We've got a chance at a framework tender from a group of public universities who are fitting out their robot-manipulation labs. They want an electric two-finger parallel gripper with a sense of touch in both fingertips, about 300 a year. Every line of the tender gets checked at acceptance, so I need a plain verdict on each. It has to pick up things up to 85 mm wide and carry 1.5 kg by pinching, with 60 N on each fingertip (assume friction of 0.5). Closing takes under a second, and it mustn't drop the work if the power is cut. When something bulky sits deep between the fingers, the tips should follow round it, and an open finger that gets knocked should give way. Each tip sends a touch image over USB: at least 20 × 25 mm, 100 frames a second, good enough to show a 1 mm edge.

It bolts to an ISO 9409-1-50-4-M6 flange. The arm gives us 24 V and 36 W at most, and talks Modbus over RS485. Leaving leads aside, stay within 200 mm wide open, 130 mm wide closed (they reach into bins), 75 mm deep and 260 mm from the flange, and under 1.25 kg. Students will crash it: allow 300 N pushed onto the palm, 300 N pulled along the axis and shared by the fingertips, and 4.75 N·m sideways at the base of a fingertip. It's dry indoor use. A lab technician should be able to change a fingertip with a hex key.

We're a small robotics maker with our own machining, assembly and electronics benches. Around us are the usual suppliers: foundries, moulders, sheet-metal and printing shops, gear cutters, spring makers, grinders, platers and board houses.

# The design

**What the grip asks**

Two pads at 60 N and a friction of 0.5 hold 2 × 60 × 0.5 = 60 N. The 1.5 kg weighs 15 N, so there is a factor of 4 for acceleration. For 85 mm work I want about 5 mm free on each side, which gives a 95 mm opening, or 47.5 mm of travel per finger.

The 130 mm closed width decides the layout. If the jaws ran on rails, each would need its 47.5 mm of travel plus a carriage of about 30 mm. That makes a body 2 × 77.5 = 155 mm wide at all times, and the tips still could not curl. Folding linkages are wide only when open, so I use those.

**Parallel until the work says otherwise**

Each finger has a 55 mm inner link that turns on a pin in the body at x 16, z 106, measured from the flange. It swings from 45° when open to 99° when shut: 55 × (cos 45° − cos 99°) = 47.5 mm. A second member of the same length runs beside it, and with the knuckle it forms a parallelogram that keeps the pad upright.

If that second member were a solid bar, the tip could never follow the work. A motor for each knuckle would cure this, but adds a drive and moving cables to each finger. I make it a telescopic strut instead. A spring holds it at its short stop, and it can draw out by 7 mm. The spring has 0.7 mm wire, 12 coils and a mean diameter of 6.7 mm, so its rate is about 0.68 N/mm. Squeezed from 31 to 21 mm it gives 7 N.

A pinch presses the strut solid on its stop. Moments about the knuckle's inner pin give about 130 N in it when shut. If bulky work stops the inner link first, the strut draws out and the tip curls by about 20°. An open finger knocked inwards folds the same way, by about 28°.

The drive reaches the knuckle through a 36.5 mm crank pair, a 60 mm outer link and a 48 mm push link from a crosshead on the centre line. The crosshead rises 30.3 mm to bring the pads together.

**Holding without power**

From the linkage, 60 N on both pads asks 144 N at the crosshead when open and 238 N when shut. I allow 257 N for pivot friction. A ball screw of 1.5 mm lead would need only 257 × 1.5 / (2π × 0.9) = 68 N·mm, but it runs back under load and so needs a brake. A Tr8 × 1.5 thread has a lead angle of 3.8° against a friction angle of about 7°, so it locks itself. The price is an efficiency of 0.34 and a torque of 257 × 1.5 / (2π × 0.34) = 180 N·mm.

A frameless motor, 40 mm across with a 15 mm stack, gives 190 N·mm at 1.65 A. It sits round the lower end of the screw and drives it directly, with no gears. At 1400 rpm the crosshead moves at 35 mm/s. The driver's 2 A gives 330 N, or about 280 N if the friction rises to 0.15.

A 6000 bearing takes the thrust both ways, and a floating 624 steadies the top. A 608 may carry only a quarter of its static 1.37 kN as thrust, or 342 N, and a 300 N pull on the open fingers puts 360 N on it. The 6000 may carry a quarter of 1.96 kN, or 490 N. At 26 mm across it leaves no room for a sound wall inside the windings' 28 mm bore, so it sits above them, which costs 4 mm of height. The bronze nut sits in the crosshead, which slides on two 4 mm rods. These stand 17.4 mm from the axis, so they hold the torque with about 10 N. The nut is free for 1.2 mm past the pads' touching, so play and soft gel do not rob thin work of its grip. A nitrile ring cushions each end of the travel.

**Pins, links and sideways knocks**

Every finger pivot is a ground 4 mm pin in thin PTFE-lined bushes. A 624 ball bearing is 13 mm across, and my link bosses are only 10 to 12 mm.

The elbow pin carries three links. When shut, the push link brings 209 N, the outer link 139 N and the cranks 250 N. The bending moment is about 1,360 N·mm, or 220 MPa on the 3.97 mm running diameter. A pin 1 mm thinner would see about 530 MPa, and over 700 MPa at peak drive, which leaves tempered 42CrMo4 no margin.

For the sideways 4.75 N·m, which I take about the knuckle pin, the inner link's cheeks hold the knuckle pin at centres 22.4 mm apart, so each carries 212 N. At 4.8 mm from the middle of the bush's seat that bends the pin to about 170 MPa. At its lower end the inner link straddles body and cranks, with its cheeks 43.4 mm apart. There the knock has grown to 83 N × 111 mm = 9.2 N·m, again 212 N on each cheek, but 10.9 mm outside the middle of the body's bush seat. That is about 370 MPa in the root pin, which tempered 42CrMo4 still takes.

Inner links, outer links, cranks and knuckles are milled from 7075 and reamed. The push link is stainless: it must pass inside the outer link's fork and bend round the strut's foot.

**A fingertip that sees**

An array of pressure cells at 1 mm pitch over 20 × 25 mm means 500 cells and 50,000 readings a second from each tip. A small camera behind a clear gel does this with one bought module: 640 × 480 at 120 Hz. The gel is 23 × 28.5 mm, cast on an acrylic window, with markers at 0.6 mm pitch under a black skin. Six LEDs light it from a ring-shaped board through a diffuser. The window's sides rest on the aluminium shell, so the grip force bypasses camera and boards.

**Body and making**

At 300 a year a die for the housing would not pay, and its bores would still need machining. Housing, covers, base and shells are therefore machined from 6061, with internal corners rounded for the cutter. The lead screw, pins, nut and most strut parts are turned. Gaskets, buffers and windows are laser-cut.

The controller sits in the rear cover with a sealed M8 plug. The encoder board hangs under the motor and reads a magnet on the end of the screw. Motor and encoder leads have slack behind a web in the housing, away from the crosshead. No cable crosses a joint inside the gripper; each tip's USB lead leaves low on its back.

The drive is built as one unit, slid in from the front, and screwed to the web at the top and to the housing's sides at the bottom. Then come the shoulder covers and the palm, the finger links, the front and rear covers, the base and last the fingertips. The user bolts the base to the robot with four M6 screws and locks the body onto it with four M4 screws from the sides. A fingertip comes off with two M3 screws.

**Verdicts**

The model that follows still has a rigid short stop in each strut, and its root pins and buffers aren't settled; it must be changed as set out below before I release it.

- Work width: met, 95 mm opening.
- Grip and payload: to be tested. By calculation 180 of 190 N·mm is used when shut, a thin margin that hangs on the thread's friction. Force is judged from motor current, so it needs calibration.
- Closing time: 30.3 / 35 = 0.87 s plus ramps; to be tested against 1 s.
- Holding without power: met by calculation, since the thread locks at any friction above 0.064 and I reckon with 0.12. Its hold on a shaking arm is to be tested.
- Curling: met in the geometry; the feel is to be tested.
- Giving way when knocked: met for a knock inwards; missed for one outwards, which finds the strut solid and the thread locked. Each strut's short stop must rest on a second, stiffer spring, preloaded to stay solid under a full grip but to let the strut shorten and the tip tilt outwards under such a knock; its preload, the knock at which an open finger then yields, and its room within the 55 mm strut have to be worked out.
- Touch image: rate met at 120 Hz. The pad has 20.6 × 26.1 mm inside its rounded edge; the camera's view into the corners and the 1 mm edge are to be tested.
- Flange and 24 V: met, with four M6 holes on a 50 mm circle, a 63 mm pilot and a 24 V drive. RS485 is wired; Modbus is firmware, to be tested. The 36 W limit is to be tested, since the motor's shaft alone can deliver 28 W, or 34 W at the driver's 2 A, before losses. The controller must cap its input at 36 / 24 = 1.5 A.
- Size: met, against 200 mm open, 130 mm closed, 75 mm deep and 260 mm high. Open 162 mm, or 180 mm while knocked tips are folded; closed 116 mm; depth 67 mm; height 220 mm open and at most 236 mm, with the inner links upright.
- Mass: I aimed at 1.0 kg and my piece-by-piece estimate is 1.13 kg. That is under a tenth below the 1.25 kg allowed, so it isn't shown yet; to be weighed before release.
- 300 N on the palm: met; it runs straight down the housing onto about 130 mm² of the base, which makes 2.3 MPa where 6061-T6 takes about 275 MPa.
- 300 N pull: met by calculation. Wide open it puts 300 × 38.9 / 32.4 = 360 N on the thrust bearing. Shut, with the driver at its 2 A, the bearing sees up to 330 + 94 = 424 N. The 6000 may take 490 N.
- Sideways 4.75 N·m: the knuckle and root pins hold by calculation with no grip on; the whole finger, gripping, is to be tested. A full grip adds about 123 N to one root cheek and takes that pin to about 600 MPa, so a stronger root pin has to be worked out first.
- Fingertip change: met, two screws and a USB lead.

Some weak spots remain. The pads rise by up to 16 mm as they close, so the robot must correct its height. There is no home switch, and the drive must home slowly on the lower buffer: I estimate 520 N for a full-speed run into it, over the bearing's 490 N. That stays open: softer or thicker buffers, or a home switch, must keep it below. The bushes run dry and the push-link slots have only pile strips, so I claim no sealing grade; dry indoor use asks for none.

design.py (build123d, millimetres) builds the pieces and their assembly, and ends with product, the parts list, where each made piece names the folder of its shop programs. Its other words: bodies: what moves as one, the first standing still; joins: how the copies of a body hold; joints: a tree, each at 0 in the pose drawn; after: joints that move first; stops: copies that meet at the end of a range; loops: pins that close a linkage; couples: gears, screws, belts and cables; springs: their two ends; cables: drawn only; order: each copy with the way it comes from, and how far; show: about six seconds of the product at work; stands: false if it is held, hung or bolted down; mounted: what a wall, door or bench holds; bends: pressed aside as the other moves; part_of: the larger machine; yearly: how many are made in a year; spec: the ratings, loads, sizes and flows of such a product; lead: screwed in along its way; drives: what moves each axis; tools: tool points with their payload. Part 1 of 2:

FILE: design.py
import functools
import math

from build123d import *


def polar(p, length, angle):
    return p[0] + length * math.cos(math.radians(angle)), p[1] + length * math.sin(math.radians(angle))


def heading(p, q):
    return math.degrees(math.atan2(q[1] - p[1], q[0] - p[0]))


def meet(p, a, q, b):
    """The joint of a link a from p and a link b from q, to the right of the line p to q."""
    d = math.dist(p, q)
    return polar(p, a, heading(p, q) - math.degrees(math.acos((a * a + d * d - b * b) / (2 * a * d))))


def slope(angle):
    return math.tan(math.radians(angle))


# Linkage of the right finger as (x, z), wide open
STROKE = 95
ROOT = (16, 106)  # inner link and cranks turn on one pin in the head
INNER_L, INNER_OPEN = 55, 45
KNUCKLE_MID, KNUCKLE_END, KNUCKLE_ANGLE = 12, 21.5, -20
CRANK_L, OUTER_L = 36.5, 60
PUSH_L, PUSH_LOW, PUSH_HIGH = 48, 33, 18.5  # between the pins, and the two legs
NUT_PIN_X = 13
CURL = 7  # the strut draws out so far when the tip curls round the work


def linkage(inner_angle):
    """The knuckle's inner and middle pins, the elbow and the crosshead's pin, with the pads parallel."""
    top = polar(ROOT, INNER_L, inner_angle)
    mid = polar(top, KNUCKLE_MID, KNUCKLE_ANGLE)
    elbow = meet(ROOT, CRANK_L, mid, OUTER_L)
    return top, mid, elbow, (NUT_PIN_X, elbow[1] - math.sqrt(PUSH_L**2 - (elbow[0] - NUT_PIN_X) ** 2))


TOP, MID, ELBOW, NUT_PIN = linkage(INNER_OPEN)
END, STRUT_FOOT = (polar(p, KNUCKLE_END, KNUCKLE_ANGLE) for p in (TOP, ROOT))
PUSH_KNEE = meet(NUT_PIN, PUSH_LOW, ELBOW, PUSH_HIGH)
INNER_SHUT = math.degrees(math.acos((TOP[0] - STROKE / 2 - ROOT[0]) / INNER_L))
TRAVEL = linkage(INNER_SHUT)[3][1] - NUT_PIN[1]  # of the nut, until the pads touch
SQUEEZE, OVERTRAVEL = 0.9, 1.2  # it goes on so far to take up the pivots' play and press the gel, and is free for so far

# Threads and fits
PITCH = {1.6: 0.35, 2: 0.4, 2.5: 0.45, 3: 0.5, 4: 0.7}
CLEAR = {1.6: 1.8, 2: 2.2, 2.5: 2.7, 3: 3.2, 4: 4.3, 6: 6.6}
SUNK = {1.6: 3, 2.5: 5.6}  # heads of countersunk screws
RELIEF_D, RELIEF_L = 2.3, 1  # behind an M3 stud
LEAD_IN, PLAY, PRESS = 0.3, 0.05, 0.025

# Pivots: ground pins in wrapped bushes, whose flanges lie between the links
PIN, PIN_FIT = 4, 0.03
PIN_PRESS, PIN_LAND, SHORT_LAND = 0.015, 4, 2  # a land under the head is pressed into the front cheek, so that the pin cannot turn
PIN_HEAD, PIN_HEAD_H = 7.8, 1.3
PIN_THREAD, CAP_H = 5.2, 1.8  # a cap and an M2.5 screw hold each pin from behind
BUSH_D, BUSH_L, EYE_BUSH_L = 5.5, 4, 3
FLANGE_D, FLANGE_H = 9, 0.75
SIDE_PLAY = 0.1  # at each flange
GAP = FLANGE_H + SIDE_PLAY

# Housing; T is half a thickness along y
FLOOR, HOUSING_TOP = 4, 131.5
HOUSING_T, WAIST, EDGE = 12.5, 30, 2
HEAD_SLOPE, HEAD_R = 56, 7
LOBE_R, LOBE_UNDER = 5, 40
PUSH_SLOT_T, PUSH_SLOT_X, PUSH_SLOT_Z, SLOT_R = 4.8, 16.5, (46, 95), 3.2
STRUT_SLOT_T, STRUT_SLOT_X, STRUT_SLOT_Z = 5.8, 24.5, 91
LEG = [(41.45, FLOOR), (41.45, 15), (34.5, 15), (34.5, 26.5), (WAIST, 32)]  # under the shoulder covers
ROOM_X, ROOM_TOP, ROOM_R, ROOM_PLAY = 22.5, 89, 3.2, 0.03  # room for the drive
NOTCH_X, NOTCH_PLAY = 14.5, 0.7  # round the bearing bridge
WEB_Y, WEB_LOW, WEB_GATE = (9, 10.5), 31.7, (16.5, 43.2)  # the drive seats on this wall, and the leads lie behind it
WEB_ACCESS, WEB_HOLE = 8.5, 3.6  # for the caps of the crosshead's pins and the screws of the bridge
STRUT_PIN_L, STRUT_PIN_END, STRUT_PIN_SEAT = 22, -9.5, 6.2  # pressed in from behind, short of the front face, with a thread to pull it by
BRUSH_W = 4.8  # pile strip round each push link's slot

# Face covers, drawn on the housing's face as (x, z)
COVER_H, COVER_EDGE, COVER_R = 12.5, 2.5, 8
COVER_X, COVER_WIDE, COVER_STEP = 24.5, 31.5, (24, 32.5)
BASE_SEAL, BASE_SEAL_SET = 1, 0.65  # foam between each cover and the base
COVER_BOTTOM, COVER_EAVES, COVER_SLOPE = FLOOR + BASE_SEAL_SET, 90.5, 36
COVER_LIP, COVER_LIP_H = 0.5, 2.5
COVER_ROOM_X, COVER_ROOM_H, COVER_ROOM_TOP = 22.3, 10.5, 97
BOLT_ROOMS = [(24.5, 15, 8), (21, 13, 11.2)]  # half width, top and depth, round the heads of the flange screws
COVER_SCREWS, COVER_SCREW_L = [(-26.5, 20), (26.5, 20), (0, 101)], 35  # from behind
COVER_SEAT, COVER_SEAT_D, COVER_THREAD = 5.7, 6, 5.2
GASKET, GASKET_SET, STOP_D = 0.5, 0.4, 5.5
PLUG_D, PLUG_HOLE, PLUG_Z, PLUG_OUT, PLUG_IN, PLUG_NUT = 8, 8.1, 43, 8.5, 6, 2.5  # sealed M8 x 1 plug, IEC 61076-2-104, in the rear cover

# Shoulder covers
SHOULDER_X, SHOULDER_T, SHOULDER_Z = 46, 13.75, 37
SHOULDER_SLOPE, SHOULDER_R, SHOULDER_BLEND = 49, 5, 12
SIDE_SCREW_Y, SIDE_SCREW_Z, SIDE_SCREW_L = 6.5, 9.7, 18
SIDE_BORE_D, SIDE_BORE = 7.3, 2.9
SHOULDER_ROOM, SHOULDER_ROOM_R = [(41.5, 38), (38, 42), (34.6, 46)], 2.2  # steps inside, as (x, z)

# Base
BASE_D = 67
PILOT_D, PILOT_H, BOLT_CIRCLE, BASE_DOWEL = 63, 1.5, 50, 6  # ISO 9409-1-50-4-M6: 63 H7 pilot, four M6 and a 6 H7 dowel
BOLTS = [polar((0, 0), BOLT_CIRCLE / 2, 45 + 90 * k) for k in range(4)]
DECK, DECK_W, DECK_L, DECK_R = 5, 44, 45.6, 5
LUG_X, LUG_T, LUG_TOP, LUG_EDGE = (24, 31.5), 10, 15, 0.5  # these fit pockets in the housing, and the side screws lock it on them
LUG_R, LUG_POCKET_R, LUG_POCKET_TOP = 1.8, 1.6, LUG_TOP + 0.3

# Palm
PALM_X, PALM_T, PALM_H, PALM_EDGE = 15.7, 9.1, 3, 1.2
PALM_GROOVE, PALM_GROOVE_H = 6, 1.7
PALM_SCREW, PALM_SUNK, PALM_THREAD = (10.5, 4.5), 5.9, 6

# Links
BAR, BOSS_R, ROOT_R, BLEND = 8.5, 5, 5.5, 3.2
LINK_T, KNUCKLE_T, EYE_T, PUSH_T = 13.5, 8, 2.7, 3.5
LINK_EDGE = 0.4
CRANK_T = (HOUSING_T + GAP, LINK_T + GAP, 18.6)  # boss, inner face, outer face
INNER_T, INNER_FLARE = 24, (27.5, 39)
INNER_EDGE_FROM = 42  # the bevel leaves out the flare
INNER_CHEEK, INNER_STEP, INNER_ARCH = 15, 7.5, (26.6, 10.8)
INNER_BRIDGE, INNER_WEB = (30.8, 46.5), 3
OUTER_FORK, OUTER_BRIDGE, OUTER_WEB = 5.75, (6, 9, 28.6), 1.5
PUSH_W, PUSH_EYE_T = 10, OUTER_FORK - GAP
PUSH_INSIDE, PUSH_INSIDE_R = 3.5, 6.5  # the knee is narrower inside, where it wraps round the strut's foot when the jaws are shut
FORK, PUSH_FORK = KNUCKLE_T + GAP, PUSH_T + GAP

# Knuckle, from its inner pin
NOSE_R, END_R = 5.5, 6
END_RECESS, END_RECESS_D = 1.3, 8.2
SHORT_T = KNUCKLE_T - END_RECESS
EYE_SLOT = 7
CHANNEL_T, CHANNEL_END, CHANNEL_FLOOR = 4.6, 14.5, -4.6  # underneath; the strut lies in it when an open tip is folded in
TAB_X, TAB_Z = (-1.4, 5.1), (4.6, 14.1)
TAB_SCREW_Y, TAB_SCREW_Z, TAB_BORE, TAB_BORE_D = 4.5, 9, 2.4, 5.7

# Spring strut, along its axis from the pin in the head
BARREL_D, BARREL_END, GLAND_FLANGE = 11, 42, 1
COLLAR_D, COLLAR_L, NECK_W = 8.5, 1.5, 5.2
BARREL_BORE, BARREL_FLOOR, BARREL_THREAD = 8.25, 6.3, 12.2
GLAND_THREAD, GLAND_PITCH, GLAND_L, GLAND_RELIEF, GLAND_FLATS = 9, 0.75, 11, 1.2, 10
ROD_D, ROD_STEP_D, ROD_STUD, EYE_THREAD = 4, 5.5, 5, 5.8
PISTON_D, PISTON_L = 8.1, 3
SPRING_D, SPRING_WIRE, SPRING_COILS = 7.4, 0.7, 12
SPRING_L, SPRING_FREE = 21, 31  # 7 N of preload
GLAND_IN, EYE_SEAT = BARREL_END - GLAND_L, BARREL_END + GLAND_FLANGE
ROD_SEAT = SPRING_L + GLAND_L + GLAND_FLANGE

# Crosshead and its guides
CROSS_H, CROSS_X, CROSS_FORK_X, CROSS_BACK, CROSS_R, EAR_R = 11, 18.5, 7.2, 8, 1.6, 4
CROSS_Z = NUT_PIN[1] - CROSS_H / 2
GUIDE_X, GUIDE_Y, GUIDE_SEAT, GUIDE_SUNK = 4.5, -16.8, 6, 5.8

# Rubber buffers at both ends of the nut's way
BUFFER, BUFFER_SEAT_D, BUFFER_SEAT = (10, 17, 1.5), 17.2, 0.4

# Thread Tr8 x 1.5, which locks itself, and its nut
SCREW_D, SCREW_LEAD, SCREW_ROOT, SCREW_RELIEF = 8, 1.5, 6, 2.5
GROOVE_DEPTH, GROOVE_ROOT, GROOVE_ANGLE, BACKLASH = 0.9, 0.47, 30, 0.1
SCREW_START, SCREW_TURNS, NUT_TURNS = 43.2, 32, 11
NUT_BORE, NUT_START = SCREW_D - SCREW_LEAD, SCREW_START - 1.5 * SCREW_LEAD - CROSS_Z
NUT_D, NUT_PITCH, NUT_END, NUT_RELIEF = 12, 1, 0.2, (10.6, 1.5)
NUT_HEAD, NUT_FLATS, NUT_HEAD_H = 15, 14, 2

# Frameless motor, by height above the flange
STATOR_D, STATOR_BORE, STACK, STATOR_Z = 40, 25.5, 15, 12.4
WINDING_D, WINDING_H, SLOTS, POLES = (28, 37), 3.6, 12, 14
ROTOR_D, ROTOR_BORE, ROTOR_OVER = 24.7, 17, 0.5

# Bearings
THRUST, THRUST_Z, RING_SHOULDER, COLLAR_H = (10, 26, 8), 32.5, 12, 1.2  # 6000: C0 1.96 kN, of which a quarter may be thrust
TOP_BEARING = (4, 13, 5)  # 624, floating
JOURNAL_FIT, SEAT_FIT = 0.004, 0.01  # k5 and H7

# Bearing retainer, which clamps the outer ring of the 6000
RETAINER_Z, RETAINER_W, RETAINER_H, RETAINER_R = THRUST_Z + THRUST[2], 27.8, 2, 3.2
RETAINER_HOLE, RETAINER_RELIEF = 12.8, 0.3
RETAINER_SCREWS = [(s * (RETAINER_W / 2 - RETAINER_R), t * (RETAINER_W / 2 - RETAINER_R)) for s in (1, -1) for t in (1, -1)]

# Motor housing
MOTOR_D, MOTOR_TONGUE, MOTOR_TONGUE_R = 44.5, (13, 14.2), 2.2
MOTOR_BOTTOM, MOTOR_RIM, MOTOR_ROOF, MOTOR_TOP = 11.5, 28.4, 31.5, RETAINER_Z + RETAINER_H
STATOR_SEAT, STATOR_LEAD_IN, WINDING_ROOM = STATOR_D + 0.05, 0.2, 38
THRUST_SEAT, THRUST_HOLE, THRUST_BOSS_D, THRUST_BOSS_Z = THRUST[1] + SEAT_FIT, 22.8, 26.5, THRUST_Z - 2
RETAINER_NIP = 0.15  # the outer ring stands proud of the bed, so that the retainer clamps the narrowest 6000 of ISO 492
RETAINER_BED, RETAINER_BED_W = RETAINER_Z - RETAINER_NIP, RETAINER_W + 0.2
MOTOR_SCREW_Z, MOTOR_SCREW_SEAT, MOTOR_SCREW_BORE, MOTOR_THREAD = 35, 24.6, 7.5, 6.2
POST_D, POST_Z, POST_THREAD = 4, 8.2, 4
POST = (ROOM_X - POST_D / 2, 8.7)

# Rotor hub and magnet holder
HUB_Z, HUB_FLANGE_D, HUB_FLANGE_H = 15, 18.5, 1.1
KEY, KEY_L, KEY_Z, KEY_SEAT, KEYWAY = 2, 8, 24, 1.2, (2.02, 5.05)  # DIN 6885
MAGNET_D, MAGNET_H, MAGNET_Z, MAGNET_SEAT = 6, 2.5, 10.7, 6.05
HOLDER_D, HOLDER_FLATS, HOLDER_FLATS_H = 11, 10, 2
HOLDER_STUD, HOLDER_THREAD = 5.5, 6.1

# Bearing bridge
TOP_BUFFER_Z = CROSS_Z + CROSS_H + NUT_HEAD_H + TRAVEL + OVERTRAVEL
BRIDGE_Z = TOP_BUFFER_Z + BUFFER[2] - BUFFER_SEAT
BRIDGE_X, BRIDGE_H, BRIDGE_SEAT = 12.5, 7, 3
BRIDGE_SCREW_X, BRIDGE_THREAD = 9.5, 7.4
TOP_SEAT, TOP_SEAT_H, TOP_FLOAT = TOP_BEARING[1] + SEAT_FIT, 5.6, 0.3
TOP_BEARING_Z = BRIDGE_Z + BRIDGE_H - TOP_SEAT_H + TOP_FLOAT
GUIDE_L = BRIDGE_Z + BRIDGE_SEAT - MOTOR_TOP + GUIDE_SEAT

# Lead screw: its ends, its collar, and its ground seats as (diameter, from, to)
SCREW_BOTTOM, SCREW_COLLAR, SCREW_TOP = HUB_Z + 0.3, THRUST_Z + THRUST[2], TOP_BEARING_Z + TOP_BEARING[2]
HUB_SEAT = (SCREW_D - 0.02, SCREW_BOTTOM + LEAD_IN, THRUST_Z + 0.5)
THRUST_JOURNAL, TOP_JOURNAL = (THRUST[0] + JOURNAL_FIT, HUB_SEAT[2], SCREW_COLLAR), (TOP_BEARING[0] + JOURNAL_FIT, TOP_BEARING_Z, SCREW_TOP - LEAD_IN)

# Controller in the rear cover, and encoder under the motor
BOARD_X, BOARD_Z, BOARD_CORNER, BOARD_T = 21.5, (52, 95), 9, 1.2
BOARD_SCREWS = [(-18.3, 70), (18.3, 70), (-9, 91.5), (9, 91.5)]
BOARD_SEAT, BOARD_BOSS, BOARD_THREAD = 6.9, 5, 3.5
HEAT_PAD, HEAT_PAD_AT, HEAT_PAD_H, HEAT_PAD_SET = 10, (8, 74), 0.5, 0.4
ENCODER_BOARD = (46.4, 22.8, 1)  # 1.3 clear of the heads of the flange screws
SOCKET_X = {"supply": -12.3, "encoder": 1.5, "motor": 13, "usb": 1, "light": -6.2, "led": 4}  # along the lower edges of the boards
PLUG_SPOT = (-SOCKET_X["supply"], PLUG_Z, COVER_H)  # on the rear cover, under its socket

# Tactile fingertip, from the bottom of the seam between shell and frames; x points away from the work
FOOT_H, FLARE_R = 5, 3.2
TIP = (TOP[0] + 2.5, TOP[1] + TAB_Z[1] + FOOT_H)
TIP_T, TIP_H, TIP_R, TIP_CORNER = 16.75, 56, 6, 8
FRAME_D, FRAME_EDGE, SEAM = 8, 3, 20.6
SHELL_D, SHELL_KNEE, SHELL_SLOPE = 14.4, 32, 27
SHELL_KNEE_R, SHELL_TOP_R = 20, 8
TIP_SCREW_X, TIP_SCREW_Z, TIP_SUNK, TIP_THREAD = -2, (5.6, 15.9, 34.3, 46.2), 3.2, 3.3
PAD_W, PAD_H, PAD_Z = 23, 28.5, 37.6
PAD_R, PAD_EDGE, PAD_FACE = 3.5, 1.2, STROKE / 2 - TIP[0]
LABEL_W, LABEL_H, LABEL_Z, LABEL_D = 17, 11.5, 16.8, 0.3
OUTLET_D, OUTLET_Z, OUTLET_L = 5.3, 2.7, 5.5
OUTLET_FLANGE, OUTLET_NECK = (6.5, 9.4), 4.4

# Inside the fingertip
TONGUE_D, FRAME_WALL, PANEL_SKIN = 4, 1.3, 1.5
PAD_LIP, PAD_FLANGE, PAD_FLANGE_H = 0.9, 1, 0.75  # the lip squeezes the flange by a fifth
WINDOW_W, WINDOW_T, DIFFUSER_T, LIGHT_RAIL = 28, 2.5, 1, 4
WINDOW_X = -TONGUE_D - WINDOW_T  # the window's sides rest on the shell's tongue, which takes the grip
FOOT_SCREWS, FOOT_THREAD = [(x, s * 12.3) for x in (1.5, 9) for s in (-1, 1)], 6
MARKER_D, MARKER_PITCH = 0.25, 0.6  # black dots on the clear gel, under its reflecting and its black skin
LED_Z, LED_T = 17.5, 0.8
CAMERA, CAMERA_BOARD = (8, 4.5), (9, 20, 0.8)
USB_X, USB_T, USB_Z, USB_W = 7, 1, (10, 43), 21
USB_SCREW, USB_THREAD = (7.6, 27), 3.7
SHELL_ROOMS = [(0, 12.7, 9, 53.1, 4.6), (3, 11.2, 9, 50, 3.2), (USB_X, 11.2, 9, 44, 2.2), (12.4, 10, 9, 23, 2.2), (12.4, 8, -5, 23, 2.2)]  # floor, half width, from, to, corner

LOW = (Align.CENTER, Align.CENTER, Align.MIN)
HIGH = (Align.CENTER, Align.CENTER, Align.MAX)
CUT = Mode.SUBTRACT
X, Y, Z = Vector(1, 0, 0), Vector(0, 1, 0), Vector(0, 0, 1)
SIDES = (1, -1)


def hole(spots, way, d, depth, mouth=None):
    """Holes that start at the spots and run along way, opened at 90 degrees to mouth."""
    with Locations(*[Plane(p, z_dir=way).location for p in spots]):
        Cylinder(d / 2, depth, align=LOW, mode=CUT)
        if mouth:
            Cone(mouth / 2, d / 2, (mouth - d) / 2, align=LOW, mode=CUT)


def tapped(spots, way, m, depth):
    """Blind threads, drilled two pitches deeper."""
    hole(spots, way, m, depth)
    hole(spots, way, m - PITCH[m], depth + 2 * PITCH[m])


def reamed(spots, way, d, depth):
    """Through holes, H7, with a lead-in at both ends."""
    hole(spots, way, d, depth, d + 2 * LEAD_IN)
    hole([Vector(p) + way * depth for p in spots], -way, d, LEAD_IN, d + 2 * LEAD_IN)


def outline(points, plane=Plane.XY):
    """A polygon; a third number rounds that corner."""
    with BuildSketch() as sketch:
        Polygon(*[p[:2] for p in points], align=None)
        for p in points:
            if len(p) > 2:
                fillet(sketch.vertices().sort_by_distance((*p[:2], 0))[0], p[2])
    face = sketch.sketch.face()
    return plane * (face if face.normal_at().Z > 0 else -face)


def both_sides(half):
    return half + [(-p[0], *p[1:]) for p in half[::-1] if p[0]]


def panel(plane, half_w, low, high, r):
    return outline(both_sides([(half_w, low, r), (half_w, high, r)]), plane)


def turned(profile):
    """A piece about z from its half section, as (diameter, z)."""
    with BuildPart() as piece:
        revolve(outline([(d / 2, *rest) for d, *rest in profile], Plane.XZ), Axis.Z)
    return piece.part


def stud(shoulder, length):
    """The half section of an M3 stud with its relief and its point."""
    end = shoulder + length
    return [(RELIEF_D, shoulder), (RELIEF_D, shoulder + RELIEF_L), (3, shoulder + RELIEF_L), (3, end - 0.4), (2.2, end), (0, end)]


def link_outline(length, first_r, second_r):
    with BuildSketch() as sketch:
        Rectangle(length, BAR, align=(Align.MIN, Align.CENTER))
        Circle(first_r)
        with Locations((length, 0)):
            Circle(second_r)
        fillet(sketch.vertices().filter_by(lambda v: abs(abs(v.Y) - BAR / 2) < 0.001), BLEND)
    return sketch.sketch


def link_blank(shape, half):
    with BuildPart() as blank:
        extrude(shape, half, both=True)
        chamfer(blank.faces().filter_by(Axis.Z).edges(), LINK_EDGE)
    return blank.part


# ---- Body


def housing_outline():
    flank = polar(STRUT_FOOT, LOBE_R, 90 - HEAD_SLOPE)
    under = polar(STRUT_FOOT, LOBE_R, LOBE_UNDER - 90)
    half_turn = (180 - HEAD_SLOPE - LOBE_UNDER) / 2
    lobe = polar(STRUT_FOOT, LOBE_R / math.cos(math.radians(half_turn)), 90 - HEAD_SLOPE - half_turn)
    crown = (flank[0] - (HOUSING_TOP - flank[1]) / slope(HEAD_SLOPE), HOUSING_TOP, HEAD_R)
    armpit = (WAIST, under[1] - (under[0] - WAIST) * slope(LOBE_UNDER), 6)
    leg = [LEG[0], (*LEG[1], 3), (*LEG[2], 3.5), (*LEG[3], 3), (*LEG[4], 6)]
    return outline(both_sides([*leg, armpit, (*lobe, LOBE_R), crown]), Plane.XZ)


def drive_room(*upper):
    """From the base upward, as (x, z); it is wider beside the encoder board."""
    return both_sides([(LUG_X[0], 0), (LUG_X[0], POST_Z + 2, ROOM_R), (ROOM_X + ROOM_PLAY, MOTOR_BOTTOM + 2), *upper])


def bridge_screws(y):
    return [(s * BRIDGE_SCREW_X, y, BRIDGE_Z + BRIDGE_H / 2) for s in SIDES]


def make_housing():
    side = ROOM_X + ROOM_PLAY
    room = drive_room((side, ROOM_TOP, ROOM_R), (NOTCH_X, ROOM_TOP), (NOTCH_X, BRIDGE_Z + BRIDGE_H + NOTCH_PLAY, ROOM_R))
    window = drive_room((side, WEB_LOW, ROOM_R), (WEB_GATE[0], WEB_LOW), (*WEB_GATE, ROOM_R))
    with BuildPart() as housing:
        extrude(housing_outline(), HOUSING_T, both=True)
        chamfer([e for e in housing.faces().filter_by(Axis.Y).edges() if e.center().Z > FLOOR + 1], EDGE)
        for face, way in zip(WEB_Y, (-Y, Y)):
            extrude(outline(room, Plane.XZ.offset(-face)), 2 * HOUSING_T, dir=way, mode=CUT)
        extrude(outline(window, Plane.XZ), HOUSING_T, both=True, mode=CUT)
        extrude(panel(Plane.XY, LUG_X[1] + ROOM_PLAY, -LUG_T - ROOM_PLAY, LUG_T + ROOM_PLAY, LUG_POCKET_R), LUG_POCKET_TOP, mode=CUT)
        for s in SIDES:
            extrude(panel(Plane.YZ.offset(s * PUSH_SLOT_X), PUSH_SLOT_T, *PUSH_SLOT_Z, SLOT_R), 30, dir=s * X, mode=CUT)
            extrude(panel(Plane.YZ.offset(s * STRUT_SLOT_X), STRUT_SLOT_T, STRUT_SLOT_Z, HOUSING_TOP, SLOT_R), 30, dir=s * X, mode=CUT)
            reamed([(s * ROOT[0], HOUSING_T, ROOT[1])], -Y, BUSH_D, 2 * HOUSING_T)
            hole([(s * STRUT_FOOT[0], HOUSING_T, STRUT_FOOT[1])], -Y, PIN, HOUSING_T - STRUT_PIN_END + 1, PIN + 2 * LEAD_IN)
            hole([(s * MOTOR_SCREW_SEAT, 0, MOTOR_SCREW_Z)], s * X, MOTOR_SCREW_BORE, 10)
            hole([(s * MOTOR_SCREW_SEAT, 0, MOTOR_SCREW_Z)], -s * X, CLEAR[4], 4)
            hole([(s * LEG[0][0], t * SIDE_SCREW_Y, SIDE_SCREW_Z) for t in SIDES], -s * X, CLEAR[4], 14)
            hole([(s * NUT_PIN[0], WEB_Y[0], NUT_PIN[1])], Y, WEB_ACCESS, 2)
        hole(bridge_screws(WEB_Y[0]), Y, WEB_HOLE, 2)
        hole([(x, HOUSING_T, z) for x, z in COVER_SCREWS], -Y, CLEAR[3], 2 * HOUSING_T)
        tapped(palm_screws(HOUSING_TOP), -Z, 2.5, PALM_THREAD)
    return housing.part


def palm_screws(z):
    return [(s * PALM_SCREW[0], t * PALM_SCREW[1], z) for s in SIDES for t in SIDES]


def gable(out, bottom):
    """The pointed outline of a face cover, moved out all round."""
    x = COVER_X + out
    apex = COVER_EAVES + COVER_X * slope(COVER_SLOPE) + out / math.cos(math.radians(COVER_SLOPE))
    return [(x, bottom), (x, apex - x * slope(COVER_SLOPE), COVER_R + out), (0, apex, COVER_R + out)]


def cover_outline(out):
    foot = [(COVER_WIDE + out, COVER_BOTTOM), (COVER_WIDE + out, COVER_STEP[0] + out / 2, 3), (COVER_X + out, COVER_STEP[1] + out / 2, 5)]
    return outline(both_sides(foot + gable(out, 0)[1:]))


def cover_room():
    _, eaves, apex = gable(COVER_ROOM_X - COVER_X, 0)
    return outline(both_sides([(COVER_ROOM_X, 0), eaves, ((apex[1] - COVER_ROOM_TOP) / slope(COVER_SLOPE), COVER_ROOM_TOP, 6)]))


def bolt_room(half_w=BOLT_ROOMS[0][0], top=BOLT_ROOMS[0][1]):
    return outline(both_sides([(half_w, 0), (half_w, top, BLEND)]))


@functools.cache
def cover_shell():
    run = COVER_WIDE - COVER_X + 1
    with BuildPart() as bevel:
        extrude(outline(both_sides(gable(run, -20))), COVER_H)
        chamfer(bevel.faces().sort_by(Axis.Z)[-1].edges(), COVER_EDGE + run)
    with BuildPart() as cover:
        extrude(Pos(0, 0, COVER_LIP_H) * cover_outline(0), COVER_H - COVER_LIP_H)
        add(bevel.part, mode=Mode.INTERSECT)
        extrude(Pos(0, 0, GASKET_SET) * cover_outline(COVER_LIP), COVER_LIP_H - GASKET_SET)
        with Locations(*COVER_SCREWS):
            Cylinder(STOP_D / 2, GASKET_SET, align=LOW)  # pads that set the gasket's squeeze
        extrude(cover_room(), COVER_ROOM_H, mode=CUT)
        for *room, depth in BOLT_ROOMS:
            extrude(bolt_room(*room), depth, mode=CUT)
    return cover.part


def make_front_cover():
    with BuildPart() as cover:
        add(cover_shell())
        tapped(COVER_SCREWS, Z, 3, COVER_THREAD)
    return cover.part


def make_rear_cover():
    with BuildPart() as cover:
        add(cover_shell())
        with BuildSketch(Plane.XY.offset(BOARD_SEAT)):
            with Locations(*BOARD_SCREWS):
                Circle(BOARD_BOSS / 2)
            for x, z in BOARD_SCREWS:  # each boss is tied to the nearest walls
                with Locations(*[Location((x, z, 0), 90 - math.copysign(turn, x)) for turn in ((0, COVER_SLOPE) if z > COVER_EAVES else (90,))]):
                    Rectangle(8, BOARD_BOSS, align=(Align.MIN, Align.CENTER))
            add(cover_room(), mode=Mode.INTERSECT)
        extrude(amount=COVER_ROOM_H - BOARD_SEAT)
        with Locations((-HEAT_PAD_AT[0], HEAT_PAD_AT[1], COVER_ROOM_H)):
            Cylinder(HEAT_PAD / 2, COVER_ROOM_H - BOARD_SEAT - HEAT_PAD_SET, align=HIGH)  # takes the motor driver's heat
        tapped([(*p, BOARD_SEAT) for p in BOARD_SCREWS], Z, 2, BOARD_THREAD)
        hole(COVER_SCREWS, Z, CLEAR[3], COVER_H)
        hole([(*p, COVER_SEAT) for p in COVER_SCREWS], Z, COVER_SEAT_D, COVER_H)
        hole([PLUG_SPOT], -Z, PLUG_HOLE, COVER_H - COVER_ROOM_H)
    return cover.part


def make_gasket():
    with BuildPart() as gasket:
        with BuildSketch():
            add(cover_outline(COVER_LIP))
            add([cover_room(), bolt_room()], mode=CUT)
            with Locations(*COVER_SCREWS):
                Circle(STOP_D / 2 + 0.2, mode=CUT)
        extrude(amount=GASKET)
    return gasket.part


def make_base_seal():
    with BuildPart() as seal:
        with BuildSketch():
            Circle(BASE_D / 2 - 0.2)
            with Locations((0, HOUSING_T + COVER_H / 2)):
                Rectangle(BASE_D, COVER_H, mode=Mode.INTERSECT)
            RectangleRounded(DECK_W + 0.2, DECK_L + 0.2, DECK_R, mode=CUT)
        extrude(amount=BASE_SEAL)
    return seal.part


def shoulder_top(x):
    return SHOULDER_Z + (SHOULDER_X - x) * slope(SHOULDER_SLOPE)


def shoulder_outline():
    return outline([(15, 0), (SHOULDER_X, 0), (SHOULDER_X, SHOULDER_Z, SHOULDER_R), (WAIST, shoulder_top(WAIST), SHOULDER_BLEND), (WAIST, 70), (15, 70)], Plane.XZ)


def make_shoulder_cover():
    narrow, wide = (x + COVER_LIP + 0.1 for x in (COVER_X, COVER_WIDE))
    inside = HOUSING_T + PLAY
    beside_cover = [(0, 0), (30, 0), (30, FLOOR), (wide, FLOOR), (wide, COVER_STEP[0] + 0.3, 3.1), (narrow, COVER_STEP[1] + 0.3, 4.9), (narrow, shoulder_top(WAIST)), (SHOULDER_X, shoulder_top(WAIST)), (SHOULDER_X, 90), (0, 90)]
    with BuildPart() as shoulder:
        extrude(shoulder_outline(), SHOULDER_T, both=True)
        chamfer([e for f in shoulder.faces().filter_by(Axis.Y) for e in f.edges() if e.center().X > WAIST - 1 and e.center().Z > 1], EDGE)
        extrude(outline(beside_cover, Plane.XZ), SHOULDER_T, both=True, mode=CUT)
        for x, top in [*SHOULDER_ROOM, (WAIST + PLAY, 70)]:
            extrude(outline(both_sides([(inside, FLOOR - SHOULDER_ROOM_R, SHOULDER_ROOM_R), (inside, top, BLEND)]), Plane.YZ.offset(x)), 30, dir=-X, mode=CUT)
        extrude(panel(Plane.YZ.offset(SHOULDER_ROOM[-1][0]), PUSH_SLOT_T, SHOULDER_Z, 70, 1), 30, dir=-X, mode=CUT)
        Cylinder(BASE_D / 2 + 0.1, FLOOR, align=LOW, mode=CUT)
        screws = [(SHOULDER_X, s * SIDE_SCREW_Y, SIDE_SCREW_Z) for s in SIDES]
        hole(screws, -X, SIDE_BORE_D, SIDE_BORE)
        hole(screws, -X, CLEAR[4], SHOULDER_X - LEG[0][0])
    return shoulder.part


def make_base():
    with BuildPart() as base:
        add(turned([(0, PILOT_H), (PILOT_D, PILOT_H), (PILOT_D, LEAD_IN), (PILOT_D + 2 * LEAD_IN, 0), (BASE_D - 2 * LEAD_IN, 0), (BASE_D, LEAD_IN), (BASE_D, FLOOR), (0, FLOOR)]))
        with BuildSketch(Plane.XY.offset(FLOOR)):
            RectangleRounded(DECK_W, DECK_L, DECK_R)
            RectangleRounded(2 * LUG_X[1], 2 * LUG_T, LUG_R)
        extrude(amount=DECK - FLOOR)
        with BuildSketch(Plane.XY.offset(DECK)):
            with GridLocations(sum(LUG_X), 0, 2, 1):
                RectangleRounded(LUG_X[1] - LUG_X[0], 2 * LUG_T, LUG_R)
        extrude(amount=LUG_TOP - DECK)
        chamfer(base.edges().group_by(Axis.Z)[-1], LUG_EDGE)
        hole(BOLTS, Z, CLEAR[6], DECK)
        hole([(BOLT_CIRCLE / 2, 0, PILOT_H)], Z, BASE_DOWEL, LUG_TOP, BASE_DOWEL + 2 * LEAD_IN)
        for s in SIDES:
            hole([(s * LUG_X[1], t * SIDE_SCREW_Y, SIDE_SCREW_Z) for t in SIDES], -s * X, 4, LUG_X[1] - LUG_X[0])
    return base.part


def make_palm():
    half = [(PALM_X, 0), (PALM_X, PALM_H - PALM_EDGE), (PALM_X - PALM_EDGE, PALM_H), (PALM_GROOVE, PALM_H, 8), (0, PALM_H - PALM_GROOVE_H, 8)]
    with BuildPart() as palm:
        extrude(outline(both_sides(half), Plane.XZ), PALM_T, both=True)
        hole(palm_screws(PALM_H), -Z, CLEAR[2.5], PALM_H, PALM_SUNK)
    return palm.part


# ---- Fingers: each link lies along x from its lower pin, but the crank from its pin in the head, with the pins along z


def make_inner_link():
    step = CRANK_T[2] + GAP
    arch, fork = INNER_BRIDGE
    sides = [(INNER_T, -10), (INNER_T, INNER_FLARE[0]), (LINK_T, INNER_FLARE[1], BLEND), (LINK_T, INNER_EDGE_FROM)]
    window = [(step, -10), (step, INNER_STEP, 2.2), (INNER_CHEEK, INNER_STEP), (INNER_CHEEK, INNER_ARCH[0], BLEND), (INNER_ARCH[1], arch, BLEND)]
    with BuildPart() as link:
        add(link_blank(link_outline(INNER_L, ROOT_R, BOSS_R), INNER_T))
        extrude(outline(both_sides(sides), Plane.ZX), BAR, both=True, mode=Mode.INTERSECT)
        add(link_blank(link_outline(INNER_L, ROOT_R, BOSS_R), LINK_T))
        extrude(outline(both_sides(window), Plane.ZX), BAR, both=True, mode=CUT)
        extrude(panel(Plane.ZX, FORK, fork, INNER_L + 10, 2.2), BAR, both=True, mode=CUT)
        extrude(panel(Plane.ZX.offset(BAR / 2 - INNER_WEB), FORK, INNER_ARCH[0], INNER_L + 10, 2.2), BAR, dir=-Y, mode=CUT)
        reamed([(0, 0, -INNER_T)], Z, PIN, 2 * INNER_T)
        reamed([(INNER_L, 0, -LINK_T)], Z, PIN, 2 * LINK_T)
    return link.part


def make_outer_link():
    fork, web, top = OUTER_BRIDGE
    with BuildPart() as link:
        add(link_blank(link_outline(OUTER_L, BOSS_R, BOSS_R), LINK_T))
        extrude(panel(Plane.ZX, OUTER_FORK, -10, fork, 1.6), BAR, both=True, mode=CUT)
        extrude(panel(Plane.ZX, FORK, top, OUTER_L + 10, 1.6), BAR, both=True, mode=CUT)
        extrude(panel(Plane.ZX.offset(OUTER_WEB - BAR / 2), FORK, web, OUTER_L + 10, BLEND), 2 * BAR, dir=Y, mode=CUT)
        reamed([(0, 0, -LINK_T)], Z, BUSH_D, 2 * LINK_T)
        reamed([(OUTER_L, 0, -LINK_T)], Z, PIN, 2 * LINK_T)
    return link.part


def make_crank():
    boss, inner, outer = CRANK_T
    with BuildPart() as crank:
        extrude(Pos(0, 0, inner) * link_outline(CRANK_L, BOSS_R, ROOT_R), outer - inner)
        chamfer(crank.faces().sort_by(Axis.Z)[-1].edges(), LINK_EDGE)
        with Locations((0, 0, boss)):
            Cylinder(BOSS_R, inner - boss, align=LOW)
        reamed([(0, 0, boss)], Z, BUSH_D, outer - boss)
        reamed([(CRANK_L, 0, inner)], Z, PIN, outer - inner)
    return crank.part


def push_outline():
    ends = (0, 0), (PUSH_L, 0)
    knee = meet(ends[0], PUSH_LOW, ends[1], PUSH_HIGH)
    low, high, half = heading(ends[0], knee), heading(knee, ends[1]), PUSH_W / 2
    outside = polar(knee, half / math.cos(math.radians(high - low) / 2), (low + high) / 2 - 90)
    inside = polar(knee, PUSH_INSIDE, (low + high) / 2 + 90)
    tangent = lambda end, corner, s: polar(end, half, heading(end, corner) + s * math.degrees(math.acos(half / math.dist(end, corner))))
    edge = lambda corner, r, s: [tangent(ends[0], corner, s), (*corner, r), tangent(ends[1], corner, -s)]
    with BuildSketch() as sketch:
        add(outline(edge(outside, 2, -1) + edge(inside, PUSH_INSIDE_R, 1)[::-1]))
        with Locations(*ends):
            Circle(half)
    return sketch.sketch


def make_push_link():
    with BuildPart() as link:
        extrude(push_outline(), PUSH_T, both=True)
        with Locations((PUSH_L, 0)):
            Cylinder(PUSH_W / 2, 2 * PUSH_EYE_T)
        for x, t in ((0, PUSH_T), (PUSH_L, PUSH_EYE_T)):
            reamed([(x, 0, -t)], Z, BUSH_D, 2 * t)
    return link.part


def knuckle_outline():
    end = polar((0, 0), KNUCKLE_END, KNUCKLE_ANGLE)
    under = KNUCKLE_ANGLE - 90 - math.degrees(math.asin((END_R - NOSE_R) / KNUCKLE_END))
    back = polar(end, END_R, 75)
    with BuildSketch() as sketch:
        add(outline([(-NOSE_R, 0), polar((0, 0), NOSE_R, under), polar(end, END_R, under), back, (TAB_X[1], back[1] + (back[0] - TAB_X[1]) * slope(15), BLEND),
                     (TAB_X[1], TAB_Z[1]), (-NOSE_R, TAB_Z[1])]))
        Circle(NOSE_R)
        with Locations(end):
            Circle(END_R)
    return sketch.sketch


def make_knuckle():
    mid, end = (polar((0, 0), v, KNUCKLE_ANGLE) for v in (KNUCKLE_MID, KNUCKLE_END))
    with BuildPart() as knuckle:
        add(link_blank(knuckle_outline(), KNUCKLE_T))
        with Locations((TAB_X[0], TAB_Z[0])):
            Box(10, 10, 2 * KNUCKLE_T, align=(Align.MAX, Align.MIN, Align.CENTER), mode=CUT)  # step for the fingertip's foot
        extrude(panel(Plane((end[0] - EYE_SLOT, 0, 0), x_dir=-Z, z_dir=X), EYE_T + GAP, -30, 20, BLEND), 20, dir=X, mode=CUT)
        extrude(panel(Plane.ZX.offset(CHANNEL_FLOOR), CHANNEL_T, -10, CHANNEL_END, 2.2), 10, dir=-Y, mode=CUT)
        reamed([(*p, -KNUCKLE_T) for p in ((0, 0), mid)], Z, BUSH_D, 2 * KNUCKLE_T)
        for s in SIDES:
            hole([(*end, s * KNUCKLE_T)], -s * Z, END_RECESS_D, END_RECESS)
        reamed([(*end, -SHORT_T)], Z, PIN, 2 * SHORT_T)
        screws = [(TAB_X[1], TAB_SCREW_Z, s * TAB_SCREW_Y) for s in SIDES]
        hole(screws, -X, TAB_BORE_D, TAB_BORE)
        hole(screws, -X, CLEAR[3], TAB_X[1] - TAB_X[0])
    return knuckle.part


def pivot_pin(half, head=PIN_HEAD_H, land=PIN_LAND):
    press, run, c, step = PIN + PIN_PRESS, PIN - PIN_FIT, LEAD_IN, half - land
    with BuildPart() as pin:
        add(turned([(0, half + head), (PIN_HEAD - 2 * c, half + head), (PIN_HEAD, half + head - c), (PIN_HEAD, half),
                    (press, half), (press, step), (run, step), (run, c - half), (run - 2 * c, -half), (0, -half)]))
        tapped([(0, 0, -half)], Z, 2.5, PIN_THREAD)
    return pin.part


def make_root_pin():
    return pivot_pin(INNER_T)


def make_elbow_pin():
    return pivot_pin(CRANK_T[2])


def make_knuckle_pin():
    return pivot_pin(LINK_T)


def make_short_pin():
    return pivot_pin(SHORT_T, CAP_H, SHORT_LAND)


def make_strut_pin():
    press, run, c, step = PIN + PRESS, PIN - PIN_FIT, LEAD_IN, STRUT_PIN_L - STRUT_PIN_SEAT
    with BuildPart() as pin:
        add(turned([(0, 0), (run - 2 * c, 0), (run, c), (run, step), (press, step), (press, STRUT_PIN_L - c), (press - 2 * c, STRUT_PIN_L), (0, STRUT_PIN_L)]))
        tapped([(0, 0, STRUT_PIN_L)], -Z, 2.5, PIN_THREAD)
    return pin.part


def make_pin_cap():
    return turned([(CLEAR[2.5], 0), (PIN_HEAD, 0), (PIN_HEAD, CAP_H - LEAD_IN), (PIN_HEAD - 2 * LEAD_IN, CAP_H), (SUNK[2.5], CAP_H), (CLEAR[2.5], CAP_H - (SUNK[2.5] - CLEAR[2.5]) / 2)])


# ---- Spring strut, along z; its pins lie along y


def make_strut_barrel():
    r = BARREL_D / 2
    with BuildPart() as barrel:
        add(turned([(0, -LOBE_R), (BARREL_D, -LOBE_R, 4.5), (BARREL_D, BARREL_END), (0, BARREL_END)]))
        hole([(0, 0, BARREL_END)], -Z, BARREL_BORE, BARREL_END - BARREL_FLOOR)
        hole([(0, 0, BARREL_END)], -Z, GLAND_THREAD, BARREL_THREAD)
        hole([(0, -r, 0)], Y, BUSH_D, BARREL_D)
    return barrel.part


def make_strut_gland():
    root = GLAND_THREAD - GLAND_RELIEF
    with BuildPart() as gland:
        add(turned([(ROD_D, 0), (root, 0), (GLAND_THREAD, GLAND_RELIEF / 2), (GLAND_THREAD, GLAND_L - GLAND_RELIEF), (root, GLAND_L - GLAND_RELIEF), (root, GLAND_L), (BARREL_D, GLAND_L),
                    (BARREL_D, GLAND_L + GLAND_FLANGE), (ROD_D, GLAND_L + GLAND_FLANGE)]))
        Box(GLAND_FLATS, 20, 50, mode=Mode.INTERSECT)
    return gland.part


def make_strut_rod():
    """From the face on which the spring bears; the step meets the gland when the tip is fully curled."""
    step, seat, d = SPRING_L - CURL, ROD_SEAT, ROD_D - 0.04
    return turned([(0, -PISTON_L), (PISTON_D - 0.6, -PISTON_L), (PISTON_D, LEAD_IN - PISTON_L), (PISTON_D, 0), (ROD_STEP_D, 0), (ROD_STEP_D, step), (d, step), (d, seat),
                   *stud(seat, ROD_STUD)])


def make_rod_eye():
    seat = EYE_SEAT - INNER_L
    with BuildPart() as eye:
        with BuildSketch(Plane.XZ):
            Circle(END_R)
            Rectangle(NECK_W, -seat - COLLAR_L, align=(Align.CENTER, Align.MAX))
        extrude(amount=EYE_T, both=True)
        with Locations((0, 0, seat)):
            Cylinder(COLLAR_D / 2, COLLAR_L, align=LOW)
        reamed([(0, -EYE_T, 0)], Y, BUSH_D, 2 * EYE_T)
        tapped([(0, 0, seat)], Z, 3, EYE_THREAD)
    return eye.part


def make_strut_spring():
    return ring(SPRING_D - 2 * SPRING_WIRE, SPRING_D, SPRING_L)


# ---- Drive, on the centre line


def posts(z):
    return [(s * POST[0], t * POST[1], z) for s in SIDES for t in SIDES]


def guides(z):
    return [(s * GUIDE_X, GUIDE_Y, z) for s in SIDES]


def make_motor_housing():
    r, bed = MOTOR_D / 2, RETAINER_BED_W / 2
    bevel = sum(POST) + POST_D / math.sqrt(2)  # x + y along the faces that touch the posts
    plan = [(bevel - r, -r, r - 2), (ROOM_X, ROOM_X - bevel, POST_D / 2), (ROOM_X, bevel - ROOM_X, POST_D / 2), (bevel - r, r, r - 2)]
    behind = [(MOTOR_TONGUE[0], MOTOR_TONGUE[1]), (MOTOR_TONGUE[0], WEB_Y[0], MOTOR_TONGUE_R), (MOTOR_D, WEB_Y[0]), (MOTOR_D, MOTOR_D)]
    with BuildPart() as housing:
        extrude(outline(both_sides(plan), Plane.XY.offset(MOTOR_BOTTOM)), MOTOR_TOP - MOTOR_BOTTOM)
        with Locations(*posts(POST_Z)):
            Cylinder(POST_D / 2, MOTOR_BOTTOM - POST_Z, align=LOW)
        hole([(0, 0, MOTOR_BOTTOM)], Z, STATOR_SEAT, STATOR_Z + STACK - MOTOR_BOTTOM, STATOR_SEAT + 2 * STATOR_LEAD_IN)
        hole([(0, 0, MOTOR_BOTTOM)], Z, WINDING_ROOM, MOTOR_ROOF - MOTOR_BOTTOM)
        with Locations((0, 0, THRUST_BOSS_Z)):
            Cylinder(THRUST_BOSS_D / 2, MOTOR_ROOF - THRUST_BOSS_Z, align=LOW)
        extrude(outline(both_sides(behind), Plane.XY.offset(MOTOR_RIM)), MOTOR_TOP, mode=CUT)  # leaves two faces to seat on the web, and lets the motor's leads out
        extrude(panel(Plane.XY.offset(RETAINER_BED), bed, -bed, MOTOR_D, ROOM_R), MOTOR_TOP, mode=CUT)
        hole([(0, 0, RETAINER_BED)], -Z, THRUST_SEAT, RETAINER_BED - THRUST_Z, THRUST_SEAT + 2 * LEAD_IN)
        hole([(0, 0, THRUST_Z)], -Z, THRUST_HOLE, THRUST_Z - THRUST_BOSS_Z)
        hole([(*p, RETAINER_BED) for p in RETAINER_SCREWS], -Z, 2.5, RETAINER_BED - MOTOR_ROOF)
        hole(guides(MOTOR_TOP), -Z, PIN, GUIDE_SEAT, PIN + 2 * LEAD_IN)
        tapped(posts(POST_Z), Z, 2, POST_THREAD)
        for s in SIDES:
            tapped([(s * ROOM_X, 0, MOTOR_SCREW_Z)], -s * X, 4, MOTOR_THREAD)
    return housing.part


def make_bearing_retainer():
    with BuildPart() as retainer:
        with BuildSketch():
            RectangleRounded(RETAINER_W, RETAINER_W, RETAINER_R)
        extrude(amount=RETAINER_H)
        hole([(0, 0, 0)], Z, RETAINER_HOLE, RETAINER_H)
        hole([(0, 0, 0)], Z, THRUST_HOLE, RETAINER_RELIEF)
        hole([(0, 0, RETAINER_H)], -Z, BUFFER_SEAT_D, BUFFER_SEAT)
        hole([(*p, RETAINER_H) for p in RETAINER_SCREWS], -Z, CLEAR[2.5], RETAINER_H, SUNK[2.5])
    return retainer.part


def make_buffer():
    return ring(*BUFFER)


def screw_groove(root_d, mouth_d, root_width):
    """One turn of a trapezoidal groove, with the middle of its start at z = 0."""
    half = [(root_d / 2, root_width / 2), (mouth_d / 2, root_width / 2 + abs(mouth_d - root_d) / 2 * slope(GROOVE_ANGLE / 2))]
    with BuildPart() as groove:
        sweep(outline(half + [(r, -z) for r, z in half[::-1]], Plane.XZ), Helix(SCREW_LEAD, SCREW_LEAD, SCREW_D / 2), is_frenet=True)
    return groove.part


def make_lead_screw():
    relief, c = SCREW_COLLAR + COLLAR_H, LEAD_IN
    seat = lambda d, low, high: [(d, low), (d, high)]
    with BuildPart() as screw:
        add(turned([(0, SCREW_BOTTOM), (HUB_SEAT[0] - 2 * c, SCREW_BOTTOM), *seat(*HUB_SEAT), *seat(*THRUST_JOURNAL), *seat(RING_SHOULDER, SCREW_COLLAR, relief),
                    *seat(SCREW_ROOT, relief, relief + SCREW_RELIEF), *seat(SCREW_D, relief + SCREW_RELIEF, TOP_BEARING_Z - 2), *seat(SCREW_ROOT, TOP_BEARING_Z - 1, TOP_BEARING_Z),
                    *seat(*TOP_JOURNAL), (TOP_JOURNAL[0] - 2 * c, SCREW_TOP), (0, SCREW_TOP)]))
        groove = screw_groove(SCREW_D - 2 * GROOVE_DEPTH, SCREW_D + 0.4, GROOVE_ROOT)
        for turn in range(SCREW_TURNS):
            add(Pos(0, 0, SCREW_START + turn * SCREW_LEAD) * groove, mode=CUT)
        with BuildSketch(Plane.YZ.offset(SCREW_D / 2 - KEY_SEAT)):
            with Locations((0, KEY_Z)):
                SlotOverall(KEY_L, KEY, rotation=90)
        extrude(amount=KEY, mode=CUT)
        tapped([(0, 0, SCREW_BOTTOM)], Z, 3, HOLDER_THREAD)
    return screw.part

def make_rotor_hub():
    seat, d, c = STATOR_Z + STACK + ROTOR_OVER, ROTOR_BORE - 0.03, LEAD_IN
    with BuildPart() as hub:
        add(turned([(0, HUB_Z), (d - 2 * c, HUB_Z), (d, HUB_Z + c), (d, seat), (HUB_FLANGE_D, seat), (HUB_FLANGE_D, seat + HUB_FLANGE_H),
                    (RING_SHOULDER, seat + HUB_FLANGE_H), (RING_SHOULDER, THRUST_Z), (0, THRUST_Z)]))
        reamed([(0, 0, HUB_Z)], Z, SCREW_D, THRUST_Z - HUB_Z)
        Box(KEYWAY[1], KEYWAY[0], THRUST_Z + 1, align=(Align.MIN, Align.CENTER, Align.MIN), mode=CUT)
    return hub.part


def make_magnet_holder():
    with BuildPart() as holder:
        add(turned([(0, MAGNET_Z), (HOLDER_D, MAGNET_Z), (HOLDER_D, HUB_Z), *stud(HUB_Z, HOLDER_STUD)]))
        with Locations(*[(s * HOLDER_FLATS, 0, MAGNET_Z) for s in SIDES]):
            Box(HOLDER_FLATS, HOLDER_D, HOLDER_FLATS_H, align=LOW, mode=CUT)
        hole([(0, 0, MAGNET_Z)], Z, MAGNET_SEAT, MAGNET_H, MAGNET_SEAT + 2 * LEAD_IN)
    return holder.part


def make_drive_nut():
    root, relief, top = NUT_RELIEF[0], CROSS_H - NUT_RELIEF[1], CROSS_H + NUT_HEAD_H
    with BuildPart() as nut:
        add(turned([(NUT_BORE, NUT_END), (root, NUT_END), (NUT_D, NUT_END + (NUT_D - root) / 2), (NUT_D, relief), (root, relief), (root, CROSS_H), (NUT_HEAD, CROSS_H), (NUT_HEAD, top), (NUT_BORE, top)]))
        groove = screw_groove(NUT_BORE + 2 * GROOVE_DEPTH, NUT_BORE - 0.4, GROOVE_ROOT + BACKLASH)
        for turn in range(NUT_TURNS):
            add(Pos(0, 0, NUT_START + turn * SCREW_LEAD) * groove, mode=CUT)
        Box(NUT_FLATS, 20, 50, mode=Mode.INTERSECT)
    return nut.part


def make_crosshead():
    plan = [(GUIDE_X + EAR_R, GUIDE_Y - EAR_R, EAR_R), (GUIDE_X + EAR_R, GUIDE_Y + EAR_R / 2, EAR_R), (CROSS_FORK_X, -SHORT_T, CROSS_R), (CROSS_X, -SHORT_T, 1),
            (CROSS_X, SHORT_T, 1), (CROSS_FORK_X, SHORT_T, CROSS_R), (EAR_R, CROSS_BACK, EAR_R)]
    with BuildPart() as head:
        with BuildSketch():
            add(outline(both_sides(plan)))
            with GridLocations(2 * CROSS_FORK_X + 20, 0, 2, 1):
                RectangleRounded(20, 2 * PUSH_FORK, CROSS_R, mode=CUT)
        extrude(amount=CROSS_H)
        hole([(0, 0, 0)], Z, NUT_D, CROSS_H)
        reamed(guides(0), Z, BUSH_D, CROSS_H)
        reamed([(s * NUT_PIN_X, -SHORT_T, CROSS_H / 2) for s in SIDES], Y, PIN, 2 * SHORT_T)
    return head.part


def make_guide_rod():
    d, c = PIN - PIN_FIT, LEAD_IN
    with BuildPart() as rod:
        add(turned([(0, 0), (d - 2 * c, 0), (d, c), (d, GUIDE_L - c), (d - 2 * c, GUIDE_L), (0, GUIDE_L)]))
        tapped([(0, 0, GUIDE_L)], -Z, 2.5, PIN_THREAD)
    return rod.part


def make_bearing_bridge():
    plan = [(GUIDE_X + EAR_R, GUIDE_Y - EAR_R, EAR_R), (GUIDE_X + EAR_R, -WEB_Y[0], EAR_R), (BRIDGE_X, 0, EAR_R), (BRIDGE_X, WEB_Y[0], 0.5)]
    with BuildPart() as bridge:
        extrude(outline(both_sides(plan)), BRIDGE_H)
        hole([(0, 0, BRIDGE_H)], -Z, TOP_SEAT, TOP_SEAT_H, TOP_SEAT + 2 * LEAD_IN)
        hole([(0, 0, 0)], Z, BUFFER[0], BRIDGE_H)
        hole([(0, 0, 0)], Z, BUFFER_SEAT_D, BUFFER_SEAT)
        hole(guides(0), Z, PIN, BRIDGE_SEAT, PIN + 2 * LEAD_IN)
        hole(guides(BRIDGE_H), -Z, CLEAR[2.5], BRIDGE_H, GUIDE_SUNK)
        tapped([(s * BRIDGE_SCREW_X, WEB_Y[0], BRIDGE_H / 2) for s in SIDES], -Y, 3, BRIDGE_THREAD)
    return bridge.part


def controller_outline():
    low, high = BOARD_Z
    return both_sides([(BOARD_X, low), (BOARD_X, high - BOARD_CORNER), (BOARD_X - BOARD_CORNER, high)])


def circuit_board(shape, thickness, screws=()):
    with BuildPart() as board:
        extrude(shape, thickness)
        if screws:
            hole(screws, Z, CLEAR[2], thickness)
    return board.part


def make_controller_board():
    return circuit_board(outline(controller_outline()), BOARD_T, BOARD_SCREWS)


def make_encoder_board():
    w, h, t = ENCODER_BOARD
    return circuit_board(panel(Plane.XY, w / 2, -h / 2, h / 2, 2), t, posts(0))


def make_heat_pad():
    with BuildPart() as pad:
        Cylinder(HEAT_PAD / 2, HEAT_PAD_H, align=LOW)
    return pad.part


# ---- Tactile fingertip


def tip_outline(x, inset, bottom):
    """The fingertip seen from the work, moved in at the sides and the top."""
    return outline(both_sides([(TIP_T - inset, bottom), (TIP_T - inset, TIP_H - inset, TIP_CORNER - inset)]), Plane.YZ.offset(x))


def pad_outline(plane, out, r=PAD_R):
    return panel(plane, PAD_W / 2 + out, PAD_Z - PAD_H / 2 - out, PAD_Z + PAD_H / 2 + out, r)


def window_outline(plane, out):
    half = PAD_H / 2 + PAD_FLANGE + out
    return panel(plane, WINDOW_W / 2 + out, PAD_Z - half, PAD_Z + half, PAD_R + PAD_FLANGE)


def tip_screws(s, inset, heights):
    return [(TIP_SCREW_X, s * (TIP_T - inset), z) for z in heights]


def shell_profile():
    crown = SHELL_D - (TIP_H - SHELL_KNEE) * slope(SHELL_SLOPE)
    return outline([(-10, 0), (SHELL_D, 0), (SHELL_D, SHELL_KNEE, SHELL_KNEE_R), (crown, TIP_H, SHELL_TOP_R), (-10, TIP_H)], Plane.XZ)


def make_sensor_shell():
    with BuildPart() as shell:
        extrude(shell_profile(), TIP_T, both=True)
        fillet([e for f in shell.faces().filter_by(Axis.Y) for e in f.edges() if e.center().X > -9.9 and e.center().Z > 1], TIP_R)
        extrude(tip_outline(0, 0, -5), SHELL_D + 1, dir=X, mode=Mode.INTERSECT)
        extrude(tip_outline(0, FRAME_WALL + PLAY, 0), TONGUE_D, dir=-X)
        for floor, *room in SHELL_ROOMS:
            extrude(panel(Plane.YZ.offset(floor), *room), 20, dir=-X, mode=CUT)
        extrude(panel(Plane.YZ.offset(SHELL_D), OUTLET_NECK / 2, -5, OUTLET_Z + OUTLET_NECK / 2, 2), 3, dir=-X, mode=CUT)
        extrude(panel(Plane.YZ.offset(SHELL_D), LABEL_W / 2, LABEL_Z - LABEL_H / 2, LABEL_Z + LABEL_H / 2, 2.2), LABEL_D, dir=-X, mode=CUT)
        for s in SIDES:
            tapped(tip_screws(s, FRAME_WALL + PLAY, TIP_SCREW_Z), -s * Y, 1.6, TIP_THREAD)
        tapped([(USB_X, s * USB_SCREW[0], USB_SCREW[1]) for s in SIDES], X, 2, USB_THREAD)
        tapped(FOOT_SCREWS, Z, 2.5, FOOT_THREAD)
    return shell.part


def face_frame(low, high, heights):
    """A length of the black channel that closes the shell's front."""
    with BuildPart() as frame:
        extrude(tip_outline(0, 0, -5), FRAME_D, dir=-X)
        chamfer([e for e in frame.faces().sort_by(Axis.X)[0].edges() if e.center().Z > 0], FRAME_EDGE)
        extrude(tip_outline(0, FRAME_WALL, -5), TONGUE_D + PLAY, dir=-X, mode=CUT)
        with Locations((0, 0, low)):
            Box(40, 40, high - low, align=LOW, mode=Mode.INTERSECT)
        for s in SIDES:
            hole(tip_screws(s, 0, heights), -s * Y, CLEAR[1.6], FRAME_WALL, TIP_SUNK)
    return frame.part


def make_pad_frame():
    with BuildPart() as frame:
        add(face_frame(SEAM + 0.1, TIP_H + 1, TIP_SCREW_Z[2:]))
        extrude(pad_outline(Plane.YZ, 0.1), FRAME_D, dir=-X, mode=CUT)
        extrude(pad_outline(Plane.YZ, PAD_FLANGE + 0.15, PAD_R + PAD_FLANGE), FRAME_D - PAD_LIP, dir=-X, mode=CUT)
        extrude(window_outline(Plane.YZ, 0.15), PLAY - WINDOW_X, dir=-X, mode=CUT)
    return frame.part


def make_lower_panel():
    with BuildPart() as plate:
        add(face_frame(0.05, SEAM - 0.1, TIP_SCREW_Z[:2]))
        extrude(panel(Plane.YZ, PAD_W / 2, 2, SEAM - 2, 2.2), FRAME_D - PANEL_SKIN, dir=-X, mode=CUT)
    return plate.part
